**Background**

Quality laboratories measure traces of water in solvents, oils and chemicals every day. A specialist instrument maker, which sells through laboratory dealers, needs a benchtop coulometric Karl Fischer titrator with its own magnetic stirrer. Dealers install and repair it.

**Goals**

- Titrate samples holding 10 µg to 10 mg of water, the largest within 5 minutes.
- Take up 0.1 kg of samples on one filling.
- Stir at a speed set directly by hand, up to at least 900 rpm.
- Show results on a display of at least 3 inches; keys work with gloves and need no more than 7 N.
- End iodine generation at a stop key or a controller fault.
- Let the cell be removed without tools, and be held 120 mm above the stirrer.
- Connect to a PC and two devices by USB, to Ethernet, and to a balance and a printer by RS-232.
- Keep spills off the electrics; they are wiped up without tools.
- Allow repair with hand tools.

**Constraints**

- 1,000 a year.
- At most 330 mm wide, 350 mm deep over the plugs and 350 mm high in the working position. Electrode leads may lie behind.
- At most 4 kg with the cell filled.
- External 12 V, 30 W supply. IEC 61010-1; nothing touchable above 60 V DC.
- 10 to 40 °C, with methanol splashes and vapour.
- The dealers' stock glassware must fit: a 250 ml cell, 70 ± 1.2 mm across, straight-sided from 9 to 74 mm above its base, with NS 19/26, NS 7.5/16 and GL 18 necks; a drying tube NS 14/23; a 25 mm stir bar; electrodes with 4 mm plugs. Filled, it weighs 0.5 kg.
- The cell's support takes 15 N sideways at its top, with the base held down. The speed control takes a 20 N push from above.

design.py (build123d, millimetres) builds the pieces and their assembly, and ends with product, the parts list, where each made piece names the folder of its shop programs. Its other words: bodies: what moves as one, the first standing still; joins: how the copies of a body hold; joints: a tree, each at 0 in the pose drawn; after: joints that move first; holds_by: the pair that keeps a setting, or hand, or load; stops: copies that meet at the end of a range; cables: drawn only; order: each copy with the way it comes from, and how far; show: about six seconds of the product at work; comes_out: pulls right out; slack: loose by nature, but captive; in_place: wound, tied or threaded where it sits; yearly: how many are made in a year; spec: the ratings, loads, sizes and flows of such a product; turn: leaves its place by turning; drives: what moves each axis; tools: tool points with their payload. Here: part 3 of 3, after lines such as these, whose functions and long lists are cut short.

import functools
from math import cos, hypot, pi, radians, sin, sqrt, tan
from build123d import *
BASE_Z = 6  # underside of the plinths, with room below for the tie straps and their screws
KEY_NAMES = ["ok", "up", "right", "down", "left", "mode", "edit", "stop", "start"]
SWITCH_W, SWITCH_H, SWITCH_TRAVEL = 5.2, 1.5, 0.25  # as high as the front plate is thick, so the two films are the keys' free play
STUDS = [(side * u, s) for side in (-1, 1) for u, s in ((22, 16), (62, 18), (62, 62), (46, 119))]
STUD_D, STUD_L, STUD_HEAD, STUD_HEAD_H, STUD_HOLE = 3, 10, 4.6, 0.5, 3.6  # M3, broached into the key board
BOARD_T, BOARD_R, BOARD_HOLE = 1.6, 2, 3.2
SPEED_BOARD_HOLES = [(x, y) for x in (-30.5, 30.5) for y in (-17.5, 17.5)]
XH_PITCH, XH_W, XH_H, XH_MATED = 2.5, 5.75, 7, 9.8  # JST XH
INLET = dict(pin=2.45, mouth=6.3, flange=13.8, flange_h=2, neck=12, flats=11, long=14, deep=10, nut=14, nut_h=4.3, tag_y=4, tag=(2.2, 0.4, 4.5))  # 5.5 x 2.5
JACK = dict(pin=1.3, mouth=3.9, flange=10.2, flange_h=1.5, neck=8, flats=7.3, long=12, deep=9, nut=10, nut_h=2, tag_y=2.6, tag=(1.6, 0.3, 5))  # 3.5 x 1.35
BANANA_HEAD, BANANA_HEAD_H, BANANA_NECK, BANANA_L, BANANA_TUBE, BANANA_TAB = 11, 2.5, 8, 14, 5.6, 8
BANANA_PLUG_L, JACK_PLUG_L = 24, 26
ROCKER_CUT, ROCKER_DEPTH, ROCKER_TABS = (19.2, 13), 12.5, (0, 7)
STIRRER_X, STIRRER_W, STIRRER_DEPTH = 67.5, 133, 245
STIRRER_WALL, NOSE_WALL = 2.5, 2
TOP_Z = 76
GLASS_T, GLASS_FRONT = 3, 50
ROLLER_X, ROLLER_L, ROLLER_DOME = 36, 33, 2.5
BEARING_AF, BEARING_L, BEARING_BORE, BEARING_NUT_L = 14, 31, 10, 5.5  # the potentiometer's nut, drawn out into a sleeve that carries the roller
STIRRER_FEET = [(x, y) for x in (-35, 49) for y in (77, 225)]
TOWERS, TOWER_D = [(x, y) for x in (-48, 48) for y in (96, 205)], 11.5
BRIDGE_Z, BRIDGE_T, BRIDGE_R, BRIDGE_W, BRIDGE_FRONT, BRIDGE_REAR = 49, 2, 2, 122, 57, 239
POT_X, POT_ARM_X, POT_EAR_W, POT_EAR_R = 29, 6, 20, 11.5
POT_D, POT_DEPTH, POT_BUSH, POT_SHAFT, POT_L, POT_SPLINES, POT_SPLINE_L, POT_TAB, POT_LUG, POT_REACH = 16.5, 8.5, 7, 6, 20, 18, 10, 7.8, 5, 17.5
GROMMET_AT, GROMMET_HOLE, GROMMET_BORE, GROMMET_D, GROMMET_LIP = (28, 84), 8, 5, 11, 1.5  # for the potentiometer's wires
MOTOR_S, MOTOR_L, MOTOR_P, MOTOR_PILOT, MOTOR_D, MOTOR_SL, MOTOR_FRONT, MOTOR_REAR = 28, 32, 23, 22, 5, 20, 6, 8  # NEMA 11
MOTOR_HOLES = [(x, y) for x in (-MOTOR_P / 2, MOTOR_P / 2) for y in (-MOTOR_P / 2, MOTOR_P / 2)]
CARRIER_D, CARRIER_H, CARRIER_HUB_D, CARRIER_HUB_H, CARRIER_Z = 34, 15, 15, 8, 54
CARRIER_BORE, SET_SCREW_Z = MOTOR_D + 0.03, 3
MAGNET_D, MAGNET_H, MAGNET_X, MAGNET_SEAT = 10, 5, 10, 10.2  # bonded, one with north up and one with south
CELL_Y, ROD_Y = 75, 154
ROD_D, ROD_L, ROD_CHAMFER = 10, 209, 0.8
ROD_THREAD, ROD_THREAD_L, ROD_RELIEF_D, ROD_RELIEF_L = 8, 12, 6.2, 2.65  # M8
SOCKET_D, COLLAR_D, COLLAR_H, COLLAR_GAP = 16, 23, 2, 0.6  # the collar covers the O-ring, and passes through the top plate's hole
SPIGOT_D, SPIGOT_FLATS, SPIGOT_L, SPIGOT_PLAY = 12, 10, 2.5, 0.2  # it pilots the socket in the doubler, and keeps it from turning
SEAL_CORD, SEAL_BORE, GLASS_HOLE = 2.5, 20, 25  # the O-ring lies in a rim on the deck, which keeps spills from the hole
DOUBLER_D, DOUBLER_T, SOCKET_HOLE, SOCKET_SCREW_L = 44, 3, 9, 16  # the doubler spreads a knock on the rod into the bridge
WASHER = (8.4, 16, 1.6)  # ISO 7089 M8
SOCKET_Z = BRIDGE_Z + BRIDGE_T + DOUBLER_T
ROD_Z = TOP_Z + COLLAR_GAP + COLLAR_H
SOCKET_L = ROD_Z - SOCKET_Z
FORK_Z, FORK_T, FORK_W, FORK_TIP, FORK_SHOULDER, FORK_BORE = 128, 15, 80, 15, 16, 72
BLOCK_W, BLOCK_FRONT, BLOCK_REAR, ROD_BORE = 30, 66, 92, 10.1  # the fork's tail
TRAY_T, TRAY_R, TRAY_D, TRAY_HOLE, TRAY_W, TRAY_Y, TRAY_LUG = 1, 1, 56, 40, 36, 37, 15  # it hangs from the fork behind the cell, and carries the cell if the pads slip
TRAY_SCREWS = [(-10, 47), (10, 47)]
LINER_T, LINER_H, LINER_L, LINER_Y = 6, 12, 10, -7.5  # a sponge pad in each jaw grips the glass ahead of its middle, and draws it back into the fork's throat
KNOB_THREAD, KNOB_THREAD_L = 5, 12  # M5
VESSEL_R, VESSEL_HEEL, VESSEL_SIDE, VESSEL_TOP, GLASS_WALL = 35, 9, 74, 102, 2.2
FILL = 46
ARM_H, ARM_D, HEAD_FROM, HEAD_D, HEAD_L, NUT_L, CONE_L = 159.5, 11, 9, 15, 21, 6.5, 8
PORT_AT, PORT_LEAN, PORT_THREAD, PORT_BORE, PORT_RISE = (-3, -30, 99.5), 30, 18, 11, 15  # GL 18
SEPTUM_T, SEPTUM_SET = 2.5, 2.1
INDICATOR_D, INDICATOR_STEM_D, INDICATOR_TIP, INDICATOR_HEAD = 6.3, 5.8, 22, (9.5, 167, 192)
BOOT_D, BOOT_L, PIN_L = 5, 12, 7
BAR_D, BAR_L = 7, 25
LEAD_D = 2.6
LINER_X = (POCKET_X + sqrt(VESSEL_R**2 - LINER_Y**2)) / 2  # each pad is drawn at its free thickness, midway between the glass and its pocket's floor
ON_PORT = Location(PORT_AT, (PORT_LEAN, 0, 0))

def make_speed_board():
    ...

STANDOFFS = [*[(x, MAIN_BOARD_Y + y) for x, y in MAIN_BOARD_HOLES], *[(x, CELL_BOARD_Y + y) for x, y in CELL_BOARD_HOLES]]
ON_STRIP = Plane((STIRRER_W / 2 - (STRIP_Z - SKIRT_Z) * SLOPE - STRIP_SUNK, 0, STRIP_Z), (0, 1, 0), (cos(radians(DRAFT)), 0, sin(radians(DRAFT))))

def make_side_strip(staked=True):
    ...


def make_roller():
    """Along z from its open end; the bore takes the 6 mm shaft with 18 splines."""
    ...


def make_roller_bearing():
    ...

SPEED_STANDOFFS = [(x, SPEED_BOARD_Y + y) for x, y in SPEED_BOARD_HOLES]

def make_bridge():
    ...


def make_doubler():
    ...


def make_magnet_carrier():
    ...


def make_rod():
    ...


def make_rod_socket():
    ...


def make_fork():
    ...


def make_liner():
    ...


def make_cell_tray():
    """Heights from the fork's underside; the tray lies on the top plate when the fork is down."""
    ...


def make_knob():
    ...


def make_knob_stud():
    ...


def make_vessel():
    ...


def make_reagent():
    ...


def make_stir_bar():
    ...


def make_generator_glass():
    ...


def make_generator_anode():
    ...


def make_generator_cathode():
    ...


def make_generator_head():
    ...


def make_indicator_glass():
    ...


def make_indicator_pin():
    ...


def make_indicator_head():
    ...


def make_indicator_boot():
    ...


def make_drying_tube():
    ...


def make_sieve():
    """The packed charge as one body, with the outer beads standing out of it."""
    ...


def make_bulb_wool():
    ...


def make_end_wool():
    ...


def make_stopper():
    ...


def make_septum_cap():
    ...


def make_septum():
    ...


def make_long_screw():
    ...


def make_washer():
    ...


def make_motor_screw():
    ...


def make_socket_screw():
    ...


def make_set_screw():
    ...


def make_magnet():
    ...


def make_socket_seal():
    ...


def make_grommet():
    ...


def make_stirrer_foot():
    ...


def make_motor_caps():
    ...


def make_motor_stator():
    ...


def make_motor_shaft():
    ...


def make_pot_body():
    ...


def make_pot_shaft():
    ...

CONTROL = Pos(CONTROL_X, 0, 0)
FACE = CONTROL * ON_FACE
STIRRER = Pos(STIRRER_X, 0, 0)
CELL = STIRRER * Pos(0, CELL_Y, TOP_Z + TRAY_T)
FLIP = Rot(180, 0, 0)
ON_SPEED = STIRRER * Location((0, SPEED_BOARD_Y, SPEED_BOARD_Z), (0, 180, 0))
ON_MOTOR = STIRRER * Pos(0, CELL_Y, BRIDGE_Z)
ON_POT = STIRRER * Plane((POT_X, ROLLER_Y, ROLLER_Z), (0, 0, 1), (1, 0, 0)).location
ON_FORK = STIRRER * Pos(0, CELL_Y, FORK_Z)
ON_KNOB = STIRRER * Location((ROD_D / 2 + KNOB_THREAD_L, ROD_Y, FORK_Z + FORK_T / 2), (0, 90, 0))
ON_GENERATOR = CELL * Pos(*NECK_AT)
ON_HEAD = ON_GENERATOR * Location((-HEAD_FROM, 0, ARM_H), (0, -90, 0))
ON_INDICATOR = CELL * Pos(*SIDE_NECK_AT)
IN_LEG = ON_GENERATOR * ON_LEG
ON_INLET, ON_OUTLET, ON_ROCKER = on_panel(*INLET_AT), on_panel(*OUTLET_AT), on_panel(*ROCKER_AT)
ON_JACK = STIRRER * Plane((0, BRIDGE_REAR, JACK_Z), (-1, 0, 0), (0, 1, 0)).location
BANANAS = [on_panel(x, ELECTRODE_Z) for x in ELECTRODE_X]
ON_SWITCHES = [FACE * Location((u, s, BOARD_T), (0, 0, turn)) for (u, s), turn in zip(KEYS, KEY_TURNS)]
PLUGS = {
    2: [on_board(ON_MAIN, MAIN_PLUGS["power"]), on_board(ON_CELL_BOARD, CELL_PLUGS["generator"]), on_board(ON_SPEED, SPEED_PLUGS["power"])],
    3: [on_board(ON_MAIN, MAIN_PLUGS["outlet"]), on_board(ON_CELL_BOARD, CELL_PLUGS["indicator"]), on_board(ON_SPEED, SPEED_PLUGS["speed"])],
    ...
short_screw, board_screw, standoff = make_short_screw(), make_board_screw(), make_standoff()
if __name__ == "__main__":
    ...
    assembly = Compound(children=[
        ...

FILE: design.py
        STIRRER * ON_STRIP.location * make_side_strip(),  # Side strip-1
        *[STIRRER * Pos(x, y, BASE_Z) * make_stirrer_foot() for x, y in STIRRER_FEET],  # Stirrer foot
        *[STIRRER * Pos(x, y, BRIDGE_Z - STIRRER_WALL) * FLIP * make_long_screw() for x, y in TOWERS],  # Housing screw
        STIRRER * make_bridge(),  # Motor bridge-1
        STIRRER * Pos(*GROMMET_AT, BRIDGE_Z) * make_grommet(),  # Grommet-1
        ON_MOTOR * make_motor_caps(),  # Stepper motor-1
        ON_MOTOR * make_motor_stator(),  # Stepper stator-1
        ON_MOTOR * make_motor_shaft(),  # Stepper shaft-1
        *[ON_MOTOR * Pos(x, y, BRIDGE_T) * make_motor_screw() for x, y in MOTOR_HOLES],  # Motor screw, thread lock
        STIRRER * Pos(0, CELL_Y, CARRIER_Z) * make_magnet_carrier(),  # Magnet carrier-1
        *[STIRRER * Pos(x, CELL_Y, CARRIER_Z + CARRIER_H - MAGNET_H) * make_magnet() for x in (-MAGNET_X, MAGNET_X)],  # Magnet
        STIRRER * Location((0, CELL_Y - MOTOR_D / 2 - 5, CARRIER_Z + SET_SCREW_Z), (90, 0, 0)) * make_set_screw(),  # Set screw, thread lock-1
        ON_POT * make_pot_body(),  # Potentiometer-1
        ON_POT * make_pot_shaft(),  # Potentiometer shaft-1
        ON_POT * Pos(0, 0, BRIDGE_T) * make_roller_bearing(),  # Roller bearing-1
        ON_POT * Pos(0, 0, ROLLER_X - POT_X) * make_roller(),  # Speed roller-1
        ON_SPEED * make_speed_board(),  # Speed board-1
        *[STIRRER * Pos(x, y, BRIDGE_Z + BRIDGE_T) * FLIP * standoff for x, y in SPEED_STANDOFFS],  # Standoff
        *[ON_SPEED * Pos(x, y, BOARD_T) * board_screw for x, y in SPEED_BOARD_HOLES],  # Board screw
        STIRRER * Pos(0, ROD_Y, BRIDGE_Z + BRIDGE_T) * make_doubler(),  # Bridge doubler-1
        STIRRER * Pos(0, ROD_Y, SOCKET_Z) * make_rod_socket(),  # Rod socket-1
        STIRRER * Pos(0, ROD_Y, BRIDGE_Z) * FLIP * make_washer(),  # Rod socket washer-1
        STIRRER * Pos(0, ROD_Y, BRIDGE_Z - WASHER[2]) * FLIP * make_socket_screw(),  # Rod socket screw, thread lock-1
        STIRRER * Pos(0, ROD_Y, TOP_Z - GLASS_T + SEAL_CORD / 2) * make_socket_seal(),  # Socket seal-1
        STIRRER * Pos(0, ROD_Y, ROD_Z) * make_rod(),  # Stand rod-1
        ON_FORK * make_fork(),  # Clamp fork-1
        ON_FORK * make_cell_tray(),  # Cell tray-1
        *[ON_FORK * Pos(x, y, -TRAY_T) * FLIP * short_screw for x, y in TRAY_SCREWS],  # Tapping screw
        *[ON_FORK * Location((side * LINER_X, LINER_Y, FORK_T / 2), (0, 90 - 90 * side, 0)) * make_liner() for side in (-1, 1)],  # Clamp liner
        ON_KNOB * make_knob(),  # Clamp knob-1
        ON_KNOB * make_knob_stud(),  # Clamp screw-1
        CELL * make_vessel(),  # Vessel-1
        CELL * make_reagent(),  # Reagent-1
        CELL * Pos(0, 0, GLASS_WALL + BAR_D / 2) * make_stir_bar(),  # Stir bar-1
        CELL * ON_PORT * Pos(0, 0, PORT_RISE - (SEPTUM_T - SEPTUM_SET) / 2) * make_septum(),  # Septum-1
        CELL * ON_PORT * make_septum_cap(),  # Septum cap-1
        ON_GENERATOR * make_generator_glass(),  # Generator electrode-1
        ON_GENERATOR * make_generator_anode(),  # Generator anode-1
        ON_GENERATOR * make_generator_cathode(),  # Generator cathode-1
        ON_HEAD * make_generator_head(),  # Generator head-1
        ON_INDICATOR * make_indicator_glass(),  # Indicator electrode-1
        *[ON_INDICATOR * Pos(x, 0) * make_indicator_pin() for x in (-1.3, 1.3)],  # Indicator pin
        ON_INDICATOR * make_indicator_head(),  # Indicator head-1
        ON_INDICATOR * make_indicator_boot(),  # Indicator boot-1
        ON_GENERATOR * make_drying_tube(),  # Drying tube-1
        IN_LEG * make_bulb_wool(),  # Bulb wool-1
        IN_LEG * make_sieve(),  # Molecular sieve-1
        IN_LEG * make_end_wool(),  # End wool-1
        IN_LEG * make_stopper(),  # Vented stopper-1
    ])


# ---- The product's data
def copies(name, count, first=1):
    return [f"{name}-{k}" for k in range(first, first + count)]


def at(place, x=0, y=0, z=0):
    return [round(v, 2) for v in (place * Pos(x, y, z)).position]


def axis(place, sign=1):
    return [round(sign * v, 4) for v in place.z_axis.direction]


def thread(male, d, pitch, start, end, x=0, y=0):
    return {"male": male, "d": d, "pitch": pitch, "from": [x, y, start], "to": [x, y, end]}


def made(folder, material, finish, **more):
    return {"folder": folder, "material": material, "finish": finish, **more}


def bought(name, material, finish, grams, **more):
    return {"bought": name, "material": material, "finish": finish, "grams": grams, **more}


def put(names, way, travel):
    return {"put": [names] if isinstance(names, str) else names, "from": way, "travel": travel}


def cable(d, finish, start, *rest, bodies=()):
    """From one (point, heading) over free points to another; the first points may ride on other bodies."""
    *between, end = rest
    points = [start[0], *between, end[0]]
    ways = [start[1], *[[round(v, 3) for v in (Vector(b) - Vector(a)).normalized()] for a, b in zip(points, points[2:])], end[1]]
    return {"d": d, "finish": finish, "through": [[bodies[k] if k < len(bodies) else "base", p, w] for k, (p, w) in enumerate(zip(points, ways))]}


def leave(place, x=0, y=0, z=0, sign=1):
    return at(place, x, y, z), axis(place, sign)


def across(ways, pin):
    return (pin - (ways + 1) / 2) * XH_PITCH


def pin_of(ways, copy, pin, sign):
    """Where a wire leaves (1) or enters (-1) a plug."""
    return leave(PLUGS[ways][copy], across(ways, pin), 0, XH_MATED, sign)


def tag_of(place, jack, sleeve, sign):
    return leave(place, 0, -jack["tag_y"] * sleeve, -jack["long"] - jack["tag"][2], -sign)


WHITE, GREY, BLACK = "#eef2f0 plastic", "#aeb6c4 plastic", "#18181b plastic"
RED_WIRE, BLACK_WIRE, BLUE_WIRE, RIBBON = "red plastic", "black plastic", "blue plastic", "grey plastic"
X, Y, Z, NX, NY, NZ = [1, 0, 0], [0, 1, 0], [0, 0, 1], [-1, 0, 0], [0, -1, 0], [0, 0, -1]
OUT, IN = axis(FACE), axis(FACE, -1)
STEPPER = "NEMA stepper motor 11, 28 x 32, round shaft 5, 0.06 N m"
POTENTIOMETER = "rotary potentiometer 16 mm, 10k linear, splined shaft 20, M7"
TFT = "TFT display module 3.5 inch, 320 x 240, SPI, on a carrier board with a 10-pin XH header, LED backlight 5 V 0.3 W"
KEY_SWITCH = "tactile switch 5.2 x 5.2 x 1.5, surface-mount, 1.6 N"
ROCKER = "snap-in rocker switch for a 19.2 x 13 cut-out, on-off, 6 A"
DC_INLET = "panel DC power socket with nut, pin 2.5, 24 V 5 A"
DC_JACK = "panel DC power socket with nut, pin 1.35, 12 V 1 A"
BANANA = "insulated 4 mm panel socket with nut and tab, 24 A, 60 V"
DRYER = "bent drying tube NS 14/23, filled with molecular sieve 0.3 nm between glass wool plugs"
GENERATOR = "generator electrode without diaphragm, NS 19/26, with lead"
INDICATOR = "double platinum indicator electrode, NS 7.5/16, with lead"
KNOB = "fluted knob screw M5 x 12, knob 20"
BANANA_THREAD = [thread(True, BANANA_NECK, 0.75, -BANANA_L, 0)]
BANANA_BODIES = ["Cathode socket-1", "Anode socket-1", *copies("Indicator socket", 2)]
BANANA_PLUGS = ["Cathode plug-1", "Anode plug-1", *copies("Indicator plug", 2)]
ON_BOARDS = {
    "Main board-1": ["Header 2 way-1", "Header 3 way-1", "Header 8 way-1", "Header 10 way-1", "Header 12 way-1", "Ethernet socket-1", "USB A socket-1", "USB B socket-1", *copies("Serial socket", 2)],
    "Analogue board-1": ["Header 2 way-2", "Header 3 way-2", "Header 8 way-2"],
    "Speed board-1": ["Header 2 way-3", "Header 3 way-3", "Header 4 way-1"],
    "Key board-1": ["Header 12 way-2", *copies("Key switch", 9)],
}
PLUGS_ON = {board: [name.replace("Header", "Plug") for name in names if "Header" in name] for board, names in ON_BOARDS.items()}
GENERATOR_PARTS = ["Generator electrode-1", "Generator anode-1", "Generator cathode-1", "Generator head-1"]
INDICATOR_PARTS = ["Indicator electrode-1", *copies("Indicator pin", 2), "Indicator head-1", "Indicator boot-1"]
DRYING_PARTS = ["Drying tube-1", "Bulb wool-1", "Molecular sieve-1", "End wool-1", "Vented stopper-1"]
LIFT = ROD_Z + ROD_L - FORK_Z
# Each electrode's lead is 700 long: what the fork's lift and swing take up lies in a loop on the bench, behind the control unit.
GENERATOR_WAY = [[-3, 79, 235], [-8, 89, 226], [-13.5, 125, 199], [-22, 185, 166.5], [-35, 245, 137.5], [-56, 305, 130], [-72, 352, 116], [-82, 398, 68], [-90, 430, 16], [-104, 462, 3], [-130, 466, 3],
                 [-142, 440, 3], [-130, 404, 14], [-106, 372, 58]]
INDICATOR_WAY = [[78, 89, 288.5], [68.5, 100, 285.5], [50, 112, 263], [37, 122, 243.5], [27, 132, 223], [25, 145, 199], [24, 165, 172], [16, 205, 136], [10, 255, 114], [7, 310, 104], [-8, 356, 80],
                 [-24, 396, 26], [-36, 430, 3], [-56, 444, 3], [-68, 422, 3], [-62, 392, 18], [-50, 368, 58]]
# The flat cables are 400 and 370 long and lie in folds, so that they are plugged in while the front stands beside the plinth.
KEYPAD_LOOP = [(44, 48, 66), (42, 90, 56), (36, 125, 58), (30, 138, 69), (22, 125, 80), (6, 90, 80), (-10, 62, 80), (-20, 52, 90), (-27, 64, 99), (-29, 110, 100), (-29, 155, 88), (-29, 176, 62)]
DISPLAY_LOOP = [(2, 82, 108), (4, 120, 100), (5, 145, 100), (5, 153, 108), (5, 143, 116), (5, 110, 120), (5, 86, 128), (5, 80, 142), (5, 92, 152), (5, 125, 141), (5, 155, 124), (5, 174, 92)]
MOTOR_LEADS = [[STIRRER_X + x, CELL_Y + MOTOR_S / 2, BRIDGE_Z - MOTOR_L + 4] for x in (3.75, 1.25, -1.25, -3.75)]

product = {
    "name": "Coulometric Karl Fischer titrator with magnetic stirrer",
    "yearly": 1000,
    "pieces": {
        "Control shell": made("control_shell", "PP", WHITE),
        "Control plinth": made("control_plinth", "PP", GREY),
        "Front plate": made("front_plate", "PET", "clear"),
        "Keypad foil": made("keypad_foil", "PET", "#0d0b1e plastic", flexible=True),
        "Front seal": made("front_seal", "foam", "black foam"),
        "Display gasket": made("display_gasket", "foam", "black foam"),
        "Display frame": made("display_frame", "ABS", BLACK),
        "Chassis": made("chassis", "stainless steel 304", "stainless steel"),
        "Key board": made("key_board", "FR4", "green"),
        "Main board": made("main_board", "FR4", "green"),
        "Analogue board": made("analogue_board", "FR4", "green"),
        "Speed board": made("speed_board", "FR4", "green"),
        "Stirrer shell": made("stirrer_shell", "PP", WHITE),
        "Nose cap": made("nose_cap", "PP", WHITE),
        "Stirrer plinth": made("stirrer_plinth", "PP", GREY),
        "Side strip": made("side_strip", "ABS", BLACK, set=True),
        "Speed roller": made("speed_roller", "ABS", BLACK),
        "Roller bearing": made("roller_bearing", "stainless steel 303", "stainless steel", threads=[thread(False, POT_BUSH, 0.75, 0, BEARING_NUT_L)]),
        "Motor bridge": made("motor_bridge", "stainless steel 304", "stainless steel"),
        "Bridge doubler": made("bridge_doubler", "stainless steel 304", "stainless steel"),
        "Tie strap": made("tie_strap", "stainless steel 304", "stainless steel"),
        "Cell tray": made("cell_tray", "stainless steel 304", "stainless steel"),
        "Magnet carrier": made("magnet_carrier", "aluminium 6061-T6", "aluminium", threads=[{"male": False, "d": 3, "pitch": 0.5, "from": [0, -CARRIER_HUB_D / 2, SET_SCREW_Z], "to": [0, -MOTOR_D / 2, SET_SCREW_Z]}]),
        "Rod socket": made("rod_socket", "stainless steel 303", "stainless steel", threads=[thread(False, ROD_THREAD, 1.25, SOCKET_L, -SPIGOT_L)]),
        "Stand rod": made("stand_rod", "stainless steel 303", "polished stainless steel", threads=[thread(True, ROD_THREAD, 1.25, -ROD_THREAD_L, -ROD_RELIEF_L)]),
        "Clamp fork": made("clamp_fork", "acetal (POM)", BLACK, threads=[{"male": False, "d": KNOB_THREAD, "pitch": 0.8, "from": [BLOCK_W / 2, ROD_Y - CELL_Y, FORK_T / 2], "to": [ROD_BORE / 2, ROD_Y - CELL_Y, FORK_T / 2]}]),
        "Display": bought(TFT, "glass", BLACK, 46),
        "Display screen": bought(TFT, "glass", "#a9cdf2 plastic", 8),
        "Display header": bought(TFT, "pa66", "white plastic", 1.3),
        "Key switch": bought(KEY_SWITCH, "pa6", "black plastic", 0.06),
        "Key button": bought(KEY_SWITCH, "brass", "brass", 0.02),
        "Control foot": bought("push-in rubber foot 10 x 6, hole 5, panel 3", "rubber EPDM", "black rubber", 0.7),
        "Stirrer foot": bought("push-in rubber foot 10 x 6, hole 5, panel 2.5", "rubber EPDM", "black rubber", 0.7),
        "Tapping screw": {"bought": "TAPPING 3x8"},
        "Housing screw": {"bought": "TAPPING 3x12"},
        "Keypad stud": bought(f"broaching stud for circuit boards M3 x {STUD_L}", "phosphor bronze, tin-plated", "tin", 0.6, threads=[thread(True, STUD_D, 0.5, -2.3, STUD_HEAD_H - STUD_L)]),
        "Keypad nut": {"bought": "ISO10511 M3"},
        "Board screw": {"bought": "ISO7045 M3x6"},
        "Motor screw, thread lock": {"bought": "ISO7045 M2.5x4"},
        "Rod socket screw, thread lock": {"bought": f"ISO4762 M8x{SOCKET_SCREW_L}"},
        "Rod socket washer": {"bought": f"ISO7089 M{ROD_THREAD}"},
        "Set screw, thread lock": {"bought": "ISO4026 M3x5"},
        "Standoff": {"bought": "STANDOFF M3x8", "material": "stainless steel 420, hardened"},  # mild steel ones won't clinch into stainless sheet
        "Magnet": {"bought": "MAGNET 10x5"},
        "Socket seal": {"bought": f"ORING {SOCKET_D}x{SEAL_CORD}", "material": "rubber FKM"},
        "Ethernet socket": bought("RJ45 board socket with magnetics, HR911105A", "nickel brass", "nickel", 5.5),
        "USB A socket": bought("USB-A board socket, double", "nickel brass", "nickel", 4.5),
        "USB B socket": bought("USB-B board socket", "nickel brass", "nickel", 3.5),
        "Serial socket": bought("mini-DIN board socket, 4 pins, shielded", "pbt", "black plastic", 4),
        **{f"Header {ways} way": bought(f"JST XH header, {ways} pins, upright, 3 A", "pa66", "white plastic", round(0.12 * ways + 0.1, 2)) for ways in PLUGS},
        **{f"Plug {ways} way": bought(f"JST XH plug with crimp contacts, {ways} ways, 3 A", "pa66", "white plastic", round(0.1 * ways + 0.1, 2)) for ways in PLUGS},
        "Power inlet": bought(DC_INLET, "pa6, glass-filled", "black plastic", 2.01, threads=[thread(True, INLET["neck"], 1, -INLET["long"], 0)]),
        "Power inlet contacts": bought(DC_INLET, "brass, nickel-plated", "nickel", 0.55),
        "Power inlet nut": bought(DC_INLET, "brass, nickel-plated", "nickel", 2.07, threads=[thread(False, INLET["neck"], 1, 0, INLET["nut_h"])]),
        "Power switch": bought(ROCKER, "pa66", "black plastic", 2.8),
        "Power switch rocker": bought(ROCKER, "pa66", "black plastic", 0.9),
        "Stirrer socket": bought(DC_JACK, "pa6, glass-filled", "black plastic", 0.8, threads=[thread(True, JACK["neck"], 0.75, -JACK["long"], 0)]),
        "Stirrer socket contacts": bought(DC_JACK, "brass, nickel-plated", "nickel", 0.15),
        "Stirrer socket nut": bought(DC_JACK, "brass, nickel-plated", "nickel", 0.6, threads=[thread(False, JACK["neck"], 0.75, 0, JACK["nut_h"])]),
        "Stirrer lead plug": bought("DC barrel plug 3.5 x 1.35, moulded on its lead", "brass, nickel-plated", "black plastic", 3),
        "Cathode socket": bought(BANANA, "pa6", "black plastic", 0.61, threads=BANANA_THREAD),
        "Anode socket": bought(BANANA, "pa6", "green plastic", 0.61, threads=BANANA_THREAD),
        "Indicator socket": bought(BANANA, "pa6", "blue plastic", 0.61, threads=BANANA_THREAD),
        "Socket contact": bought(BANANA, "brass, nickel-plated", "nickel", 2.17),
        "Socket nut": bought(BANANA, "brass, nickel-plated", "nickel", 0.77, threads=[thread(False, BANANA_NECK, 0.75, 0, 2.5)]),
        "Cathode plug": bought("4 mm banana plug, black", "brass, nickel-plated", "black plastic", 4),
        "Anode plug": bought("4 mm banana plug, green", "brass, nickel-plated", "green plastic", 4),
        "Indicator plug": bought("4 mm banana plug, blue", "brass, nickel-plated", "blue plastic", 4),
        "Top plate": bought("toughened glass pane 3 mm, cut to outline, edges ground", "glass", "clear", 160),
        "Stepper motor": bought(STEPPER, "die-cast aluminium", "aluminium", 19.2, threads=[thread(False, 2.5, 0.45, 0, -2.5, x, y) for x, y in MOTOR_HOLES]),
        "Stepper stator": bought(STEPPER, "laminated steel", "black paint", 87.3),
        "Stepper shaft": bought(STEPPER, "stainless steel 303", "ground steel", 3.5),
        "Potentiometer": bought(POTENTIOMETER, "zinc steel", "zinc steel", 6.5, threads=[thread(True, POT_BUSH, 0.75, 1, POT_BUSH)]),
        "Potentiometer shaft": bought(POTENTIOMETER, "aluminium", "aluminium", 1.6),
        "Clamp liner": bought(f"closed-cell sponge strip {LINER_H} x {LINER_T}, 140 kPa at 25 %, cut to {LINER_L}", "EPDM foam", "black foam", 0.2),
        "Grommet": bought("push-in cable grommet, hole 8, bore 5, panel 2", "rubber EPDM", "black rubber", 0.25),
        "Clamp knob": bought(KNOB, "pa6", BLACK, 6),
        "Clamp screw": bought(KNOB, "stainless steel 303", "stainless steel", 5, threads=[thread(True, KNOB_THREAD, 0.8, -KNOB_THREAD_L, 0)]),
        "Vessel": bought("coulometer cell 250 ml, borosilicate glass, necks NS 19, NS 7.5 and GL 18", "glass", "clear", 139,
                         threads=[{"male": True, "d": PORT_THREAD, "pitch": 3, "from": at(ON_PORT, z=3), "to": at(ON_PORT, z=PORT_RISE - 1)}]),
        "Reagent": bought("Karl Fischer anolyte, 140 ml", "liquid", "#e0c400 liquid", 130),
        "Stir bar": bought("magnetic stir bar 25 x 7, PTFE-covered magnet", "PTFE", "white plastic", 3.5),
        "Septum": bought("septum for GL 18, PTFE-faced silicone", "silicone", "#b9a58c rubber", 0.7),
        "Septum cap": bought("screw cap GL 18 with aperture", "pbt", BLACK, 4.5, threads=[thread(False, PORT_THREAD, 3, 0, PORT_RISE)]),
        "Generator electrode": bought(GENERATOR, "glass", "clear", 37),
        "Generator anode": bought(GENERATOR, "platinum", "silver", 0.8),
        "Generator cathode": bought(GENERATOR, "platinum", "silver", 0.55),
        "Generator head": bought(GENERATOR, "pp", WHITE, 5),
        "Indicator electrode": bought(INDICATOR, "glass", "clear", 10),
        "Indicator pin": bought(INDICATOR, "platinum", "silver", 0.5),
        "Indicator head": bought(INDICATOR, "pp", WHITE, 2),
        "Indicator boot": bought(INDICATOR, "pvc", "black rubber", 0.3),
        "Drying tube": bought(DRYER, "glass", "clear", 17),
        "Bulb wool": bought(DRYER, "glass wool felt", "white felt", 0.2),
        "End wool": bought(DRYER, "glass wool felt", "white felt", 0.1),
        "Molecular sieve": bought(DRYER, "zeolite", "#e2d5ac plastic", 6),
        "Vented stopper": bought(DRYER, "LDPE", "#e8eff1 plastic", 0.9),
    },
    "bodies": {
        "base": ["Control plinth-1"],
        "rotor": ["Stepper shaft-1", "Magnet carrier-1", *copies("Magnet", 2), "Set screw, thread lock-1"],
        "roller": ["Potentiometer shaft-1", "Speed roller-1"],
        "cell": ["Clamp fork-1", "Cell tray-1", *copies("Tapping screw", 2, 19), *copies("Clamp liner", 2), "Vessel-1", "Reagent-1", "Septum-1", "Septum cap-1", *GENERATOR_PARTS, *INDICATOR_PARTS, *DRYING_PARTS],
        "knob": ["Clamp knob-1", "Clamp screw-1"],
        "bar": ["Stir bar-1"],
        "rocker": ["Power switch rocker-1"],
        **{f"{name} button": [f"Key button-{k}"] for k, name in enumerate(KEY_NAMES, 1)},
    },

    "joins": [
        ["Keypad foil-1", "Front plate-1", "glue"],  # adhesive film, cut out with the plate
        ["Front plate-1", "Key board-1", "glue"],
        *[[name, "Key board-1", "press"] for name in copies("Keypad stud", len(STUDS))],  # knurled under the head
        ["Front seal-1", "Key board-1", "glue"],  # self-adhesive
        ["Display screen-1", "Display-1", "glue"],  # as the module comes
        ["Display gasket-1", "Display-1", "glue"],  # self-adhesive
        ["Top plate-1", "Stirrer shell-1", "rests"],  # it lifts off over the rod, and the deck under it is wiped
        ["Side strip-1", "Stirrer shell-1", "stake"],
        ["Nose cap-1", "Stirrer shell-1", "weld"],  # ultrasonic, tight all round
        ["Bridge doubler-1", "Motor bridge-1", "weld"],  # four spot welds
        ["Grommet-1", "Motor bridge-1", "snap"],
        *[[part, board, "solder"] for board, parts in ON_BOARDS.items() for part in parts],
        *[[name, name.replace("Plug", "Header"), "press"] for names in PLUGS_ON.values() for name in names],  # held by sprung contacts and a detent
        ["Plug 10 way-2", "Display header-1", "press"],
        *[[name, "Chassis-1" if k < len(STANDOFFS) else "Motor bridge-1", "press"] for k, name in enumerate(copies("Standoff", len(STANDOFFS) + 4))],
        *[[name, "Control plinth-1", "snap"] for name in copies("Control foot", 4)],
        *[[name, "Stirrer plinth-1", "snap"] for name in copies("Stirrer foot", 4)],
        ["Power switch-1", "Chassis-1", "snap"],
        *[[f"Stirrer lead plug-{k}", f"Stirrer socket contacts-{k}", "press"] for k in (1, 2)],  # sprung contacts, pulled by hand
        *[[name, f"Socket contact-{k}", "press"] for k, name in enumerate(BANANA_PLUGS, 1)],  # sprung contacts, pulled by hand
        *[[name, "Magnet carrier-1", "glue"] for name in copies("Magnet", 2)],
        ["Speed roller-1", "Potentiometer shaft-1", "press"],
        *[[name, "Clamp fork-1", "press"] for name in copies("Clamp liner", 2)],
        *[["Vessel-1", name, "snap"] for name in copies("Clamp liner", 2)],  # pushed in from the front, past the pads, which then squeeze it
        # The three ground joints are seated by hand and lift out again
        ["Generator electrode-1", "Vessel-1", "press"],
        ["Indicator electrode-1", "Vessel-1", "press"],
        ["Drying tube-1", "Generator electrode-1", "press"],
        ["Vented stopper-1", "Drying tube-1", "press"],
    ],
    "joints": [
        {"name": "stirrer", "type": "hinge", "on": "base", "moves": "rotor", "at": at(ON_MOTOR), "axis": Z},
        {"name": "speed", "type": "hinge", "on": "base", "moves": "roller", "at": at(ON_POT), "axis": X, "range": [-150, 150], "holds_by": ["Potentiometer shaft-1", "Potentiometer-1"]},
        # The fork slides on the rod and swings round it, until it meets the control unit.
        {"name": "lift", "type": "turn-slide", "on": "base", "moves": "cell", "at": at(ON_FORK, 0, ROD_Y - CELL_Y), "axis": Z, "range": {"slide": [0, LIFT], "turn": [-18, 200]}, "comes_out": True,
         "after": {"clamp screw": 360}, "holds_by": ["Clamp screw-1", "Stand rod-1"]},
        {"name": "clamp screw", "type": "screw", "on": "cell", "moves": "knob", "at": at(ON_KNOB), "axis": X, "pitch": 0.8, "range": [0, 4500], "comes_out": True},
        # The bar lies loose on the vessel's floor; the magnets centre it and turn it 1:1, with 1.6 mN m against 0.6 of drag
        {"name": "stir bar", "type": "hinge", "on": "cell", "moves": "bar", "at": at(CELL), "axis": Z, "slack": True},
        {"name": "power", "type": "hinge", "on": "base", "moves": "rocker", "at": at(ON_ROCKER, z=1), "axis": Z, "range": [-20, 0]},
        *[{"name": f"{name} key", "type": "slide", "on": "base", "moves": f"{name} button", "at": at(place, z=SWITCH_H), "axis": IN, "range": [0, SWITCH_TRAVEL]} for name, place in zip(KEY_NAMES, ON_SWITCHES)],
    ],
    "stops": [{"joint": "lift.slide", "at": 0, "between": ["Cell tray-1", "Top plate-1"]}, {"joint": "clamp screw", "at": 0, "between": ["Clamp screw-1", "Stand rod-1"]}],
    # At 0.31 A from 12 V the stepper gives about 0.028 N m, up to 1,050 rpm.
    "drives": [{"joint": "stirrer", "by": ["Stepper motor-1", "Stepper shaft-1"], "rated": 0.01, "peak": 0.02, "speed": 6300}],
    "tools": [{"on": "Vessel-1", "at": at(CELL, z=FILL / 2), "payload_kg": 0.1}],
    # Supply: 12 V 2.5 A from the external adapter, by the power inlet and the rocker switch to the main board (fuse 3 A, slow-blow).
    # Main board: 5 V 2 A (step-down) for backlight and USB, whose two device sockets a limiter holds to 0.8 A together, 3.3 V 0.5 A for logic; display and keys by their flat cables.
    # Analogue board, by the link cable: 12 V raised to 33 V at most, 0.4 A, through a fuse and a switch to the generator's anode; its cathode to the current sink and its shunt.
    #   Switch and sink are both off unless the controller holds them on, so the STOP key or a reset ends the current; a separate watchdog turns both off when the controller's pulses stay away for 0.5 s, and a cut-out beside the sink opens the switch at 85 C.
    #   The indicator's two pins go to the 20 uA source and amplifier, which float on an isolated 5 V 1 W supply and report through optocouplers.
    # Stirrer: 12 V 0.5 A from the main board's fused outlet, by the stirrer lead to the speed board (3.3 V logic).
    #   Its DRV8848 drives the stepper's two windings at 0.3 A; the potentiometer goes to its controller's ADC.
    # The adapter and the controllers' firmware are no part of this design.
    "cables": [
        cable(1.6, RED_WIRE, tag_of(ON_INLET, INLET, 0, 1), at(CONTROL, -40, 256, 80), leave(ON_ROCKER, ROCKER_TABS[0], 0, -ROCKER_DEPTH - 7.5)),
        cable(1.6, RED_WIRE, leave(ON_ROCKER, ROCKER_TABS[1], 0, -ROCKER_DEPTH - 7.5, -1), at(CONTROL, -52, 250, 75), pin_of(2, 0, 1, -1)),
        cable(1.6, BLACK_WIRE, tag_of(ON_INLET, INLET, 1, 1), at(CONTROL, -48, 257, 53), pin_of(2, 0, 2, -1)),
        cable(1.3, RED_WIRE, pin_of(3, 0, 1, 1), at(CONTROL, 48, 254, 57), tag_of(ON_OUTLET, JACK, 0, -1)),
        cable(1.3, BLACK_WIRE, pin_of(3, 0, 3, 1), at(CONTROL, 48, 258, 54), tag_of(ON_OUTLET, JACK, 1, -1)),
        *[cable(1.1, RIBBON, pin_of(12, 1, pin, 1), *[at(CONTROL, x + across(12, pin), y, z) for x, y, z in KEYPAD_LOOP], pin_of(12, 0, pin, -1)) for pin in range(1, 13)],
        *[cable(1.1, RIBBON, pin_of(10, 1, pin, 1), *[at(CONTROL, x + across(10, pin), y, z) for x, y, z in DISPLAY_LOOP], pin_of(10, 0, pin, -1)) for pin in range(1, 11)],
        *[cable(1.1, RIBBON, pin_of(8, 0, pin, 1), at(CONTROL, 34 + across(8, pin), 169.3, 50), pin_of(8, 1, pin, -1)) for pin in range(1, 9)],
        *[cable(1.3, finish, pin_of(2, 1, pin, 1), at(CONTROL, x, 195, 88), leave(BANANAS[k], z=-BANANA_L - BANANA_TAB)) for k, pin, x, finish in ((0, 1, -13, BLACK_WIRE), (1, 2, -1, "green plastic"))],
        *[cable(1.3, BLUE_WIRE, pin_of(3, 1, pin, 1), at(CONTROL, x, 175, 86), leave(BANANAS[k], z=-BANANA_L - BANANA_TAB)) for k, pin, x in ((2, 1, 39), (3, 3, 47))],
        # Each electrode has one lead of two cores, which parts at its plugs; it is listed once for each plug
        *[cable(LEAD_D, "black rubber", leave(ON_HEAD, z=HEAD_L + NUT_L + CONE_L), *GENERATOR_WAY, at(place, 0, -6, 54), leave(place, z=BANANA_HEAD_H + BANANA_PLUG_L, sign=-1), bodies=["cell"] * 3) for place in BANANAS[:2]],
        *[cable(LEAD_D, "black rubber", leave(ON_INDICATOR, z=INDICATOR_HEAD[2] + BOOT_L), *INDICATOR_WAY, at(place, 0, -6, 54), leave(place, z=BANANA_HEAD_H + BANANA_PLUG_L, sign=-1), bodies=["cell"] * 3) for place in BANANAS[2:]],
        cable(3, "black rubber", leave(ON_OUTLET, z=JACK["flange_h"] + JACK_PLUG_L), [-15, 345, 52], [35, 335, 36], leave(ON_JACK, z=JACK["flange_h"] + JACK_PLUG_L, sign=-1)),
        *[cable(1.3, finish, tag_of(ON_JACK, JACK, sleeve, 1), at(STIRRER, -12 - 2 * sleeve, 175, 23), at(STIRRER, -15 - 2 * sleeve, 148, 19), pin_of(2, 2, 1 + sleeve, -1)) for sleeve, finish in ((0, RED_WIRE), (1, BLACK_WIRE))],
        *[cable(1, finish, (start, Y), pin_of(4, 0, pin, -1)) for pin, (start, finish) in enumerate(zip(MOTOR_LEADS, (BLACK_WIRE, "green plastic", RED_WIRE, BLUE_WIRE)), 1)],
        *[cable(1, finish, (at(ON_POT, (pin - 2) * POT_LUG, -POT_REACH, -3.55), Y), *[at(STIRRER * Pos(*GROMMET_AT), 1.2 * (pin - 2), y, BRIDGE_Z + z) for y, z in ((-5, 8 + 2 * pin), (0, 4), (0, -4), (0, -14), (7, -25))], pin_of(3, 2, pin, -1))
          for pin, finish in ((1, RED_WIRE), (2, "yellow plastic"), (3, BLACK_WIRE))],
    ],
    "order": [
        {"put": ["Control plinth-1"]},
        put(copies("Control foot", 4), NZ, 12),
        {"group": "chassis", "steps": [{"put": ["Chassis-1"]}, put(copies("Standoff", len(STANDOFFS)), NZ, 12)]},
        put("@chassis", Z, 120),
        put(copies("Tapping screw", 4, 5), Z, 15),
        {"group": "main board", "steps": [{"put": ["Main board-1"]}, put(ON_BOARDS["Main board-1"], Z, 10)]},
        {"put": ["@main board"], "path": [[0, -6, 0], [0, 0, 110]]},
        {"group": "analogue board", "steps": [{"put": ["Analogue board-1"]}, put(ON_BOARDS["Analogue board-1"], Z, 10)]},
        put("@analogue board", Z, 110),
        put(copies("Board screw", len(STANDOFFS)), Z, 12),
        put([*BANANA_BODIES, *copies("Socket contact", 4)], Y, 30),
        put(copies("Socket nut", 4), NY, 30),
        put(["Power inlet-1", "Power inlet contacts-1"], Y, 30),
        put("Power inlet nut-1", NY, 25),
        put(["Stirrer socket-1", "Stirrer socket contacts-1"], Y, 25),
        put("Stirrer socket nut-1", NY, 25),
        put(["Power switch-1", "Power switch rocker-1"], Y, 30),
        put(["Plug 2 way-1", "Plug 3 way-1", "Plug 8 way-1", *PLUGS_ON["Analogue board-1"]], Z, 12),
        {"group": "keypad", "steps": [
            {"put": ["Key board-1"]},
            put([*copies("Key switch", 9), *copies("Key button", 9)], OUT, 10),
            put("Header 12 way-2", IN, 10),
            put(copies("Keypad stud", len(STUDS)), OUT, 15),
            put("Front plate-1", OUT, 20),
            put("Keypad foil-1", OUT, 20),
            put("Front seal-1", IN, 20)]},
        {"group": "display", "steps": [{"put": ["Display-1", "Display screen-1", "Display header-1"]}, put("Display gasket-1", OUT, 10)]},
        {"group": "front", "steps": [
            {"put": ["Control shell-1"]},
            put("@keypad", OUT, 20),
            put(copies("Keypad nut", len(STUDS)), IN, 15),
            put("@display", IN, 240),
            put("Display frame-1", IN, 240),
            put(copies("Tapping screw", 4), IN, 15),
            put(["Plug 10 way-2", "Plug 12 way-2"], IN, 12)]},
        put(["Plug 10 way-1", "Plug 12 way-1"], Z, 12),
        {"put": ["@front"], "path": [[round(20 * v, 2) for v in OUT], [0, 0, 100]]},  # lowered over the plinth, then pushed onto its tongue
        put(copies("Tapping screw", 2, 9), Y, 15),
        {"group": "rotor", "steps": [{"put": ["Magnet carrier-1"]}, put(copies("Magnet", 2), Z, 10)]},
        {"group": "speed board", "steps": [{"put": ["Speed board-1"]}, put(ON_BOARDS["Speed board-1"], NZ, 10)]},
        {"group": "drive", "steps": [
            {"put": ["Motor bridge-1"]},
            put("Bridge doubler-1", Z, 10),
            put(copies("Standoff", 4, len(STANDOFFS) + 1), Z, 12),
            put(["Stepper motor-1", "Stepper stator-1", "Stepper shaft-1"], NZ, 30),
            put(copies("Motor screw, thread lock", 4), Z, 10),
            put("@rotor", Z, 20),
            put("Set screw, thread lock-1", NY, 10),
            put(["Potentiometer-1", "Potentiometer shaft-1"], NX, 25),
            put("Roller bearing-1", X, 25),
            put("Grommet-1", Z, 10),
            put(["Stirrer socket-2", "Stirrer socket contacts-2"], Y, 25),
            put("Stirrer socket nut-2", NY, 25),
            put("@speed board", NZ, 20),
            put(copies("Board screw", 4, len(STANDOFFS) + 1), NZ, 12),
            put(PLUGS_ON["Speed board-1"], NZ, 12)]},
        {"group": "stirrer plinth", "steps": [{"put": ["Stirrer plinth-1"]}, put(copies("Stirrer foot", 4), NZ, 12)]},
        {"group": "stirrer", "steps": [
            {"put": ["Stirrer shell-1"]},
            put("Side strip-1", X, 10),
            put("Nose cap-1", NX, 10),
            put("@drive", NZ, 60),
            put("Socket seal-1", Z, 10),
            put("Rod socket-1", Z, 30),
            put("Rod socket washer-1", NZ, 30),
            put("Rod socket screw, thread lock-1", NZ, 30),
            put("@stirrer plinth", NZ, 50),
            put(copies("Housing screw", 4), NZ, 60),
            put("Speed roller-1", X, 40),
            put("Stand rod-1", Z, 20),
            put("Top plate-1", Z, 220)]},
        put("@stirrer", X, 40),
        put(copies("Tie strap", 2), NZ, 30),
        put(copies("Tapping screw", 8, 11), NZ, 15),
        {"group": "clamp", "steps": [{"put": ["Clamp fork-1"]}, put("Clamp liner-1", X, 10), put("Clamp liner-2", NX, 10), put("Cell tray-1", NZ, 20), put(copies("Tapping screw", 2, 19), NZ, 15), put("Vessel-1", NY, 60)]},
        put("@clamp", Z, 170),
        put(["Clamp knob-1", "Clamp screw-1"], X, 20),
        {"put": ["Stir bar-1"], "turn": {"at": at(CELL, -11, 0, 6.5), "axis": Y, "angle": -90}, "path": [[-4.8, 0, 0], [0, 0, 140]]},
        put(GENERATOR_PARTS, Z, 130),
        put(INDICATOR_PARTS, Z, 130),
        {"put": ["Reagent-1"], "in_place": "poured"},
        put("Septum-1", axis(ON_PORT), 15),
        put("Septum cap-1", axis(ON_PORT), 25),
        put(DRYING_PARTS, Z, 30),
        put([*BANANA_PLUGS, *copies("Stirrer lead plug", 2)], Y, 20),
    ],
    "show": [
        {"move": {"clamp screw": 360}, "seconds": 0.5},
        {"move": {"lift.slide": 45}, "seconds": 0.7},
        {"move": {"lift.slide": 0}, "seconds": 0.7},
        {"move": {"clamp screw": 0}, "seconds": 0.5},
        {"move": {"speed": 150, "stirrer": 360, "stir bar": 360}, "seconds": 1},
        {"move": {"start key": SWITCH_TRAVEL, "stirrer": 720, "stir bar": 720}, "seconds": 0.4, "steady": True},
        {"move": {"start key": 0, "stirrer": 2880, "stir bar": 2880}, "seconds": 2.2, "steady": True},
    ],
    "spec": {"grams": 3730, "size": [295, None, 305], "volts": 12, "watts": 30},
}
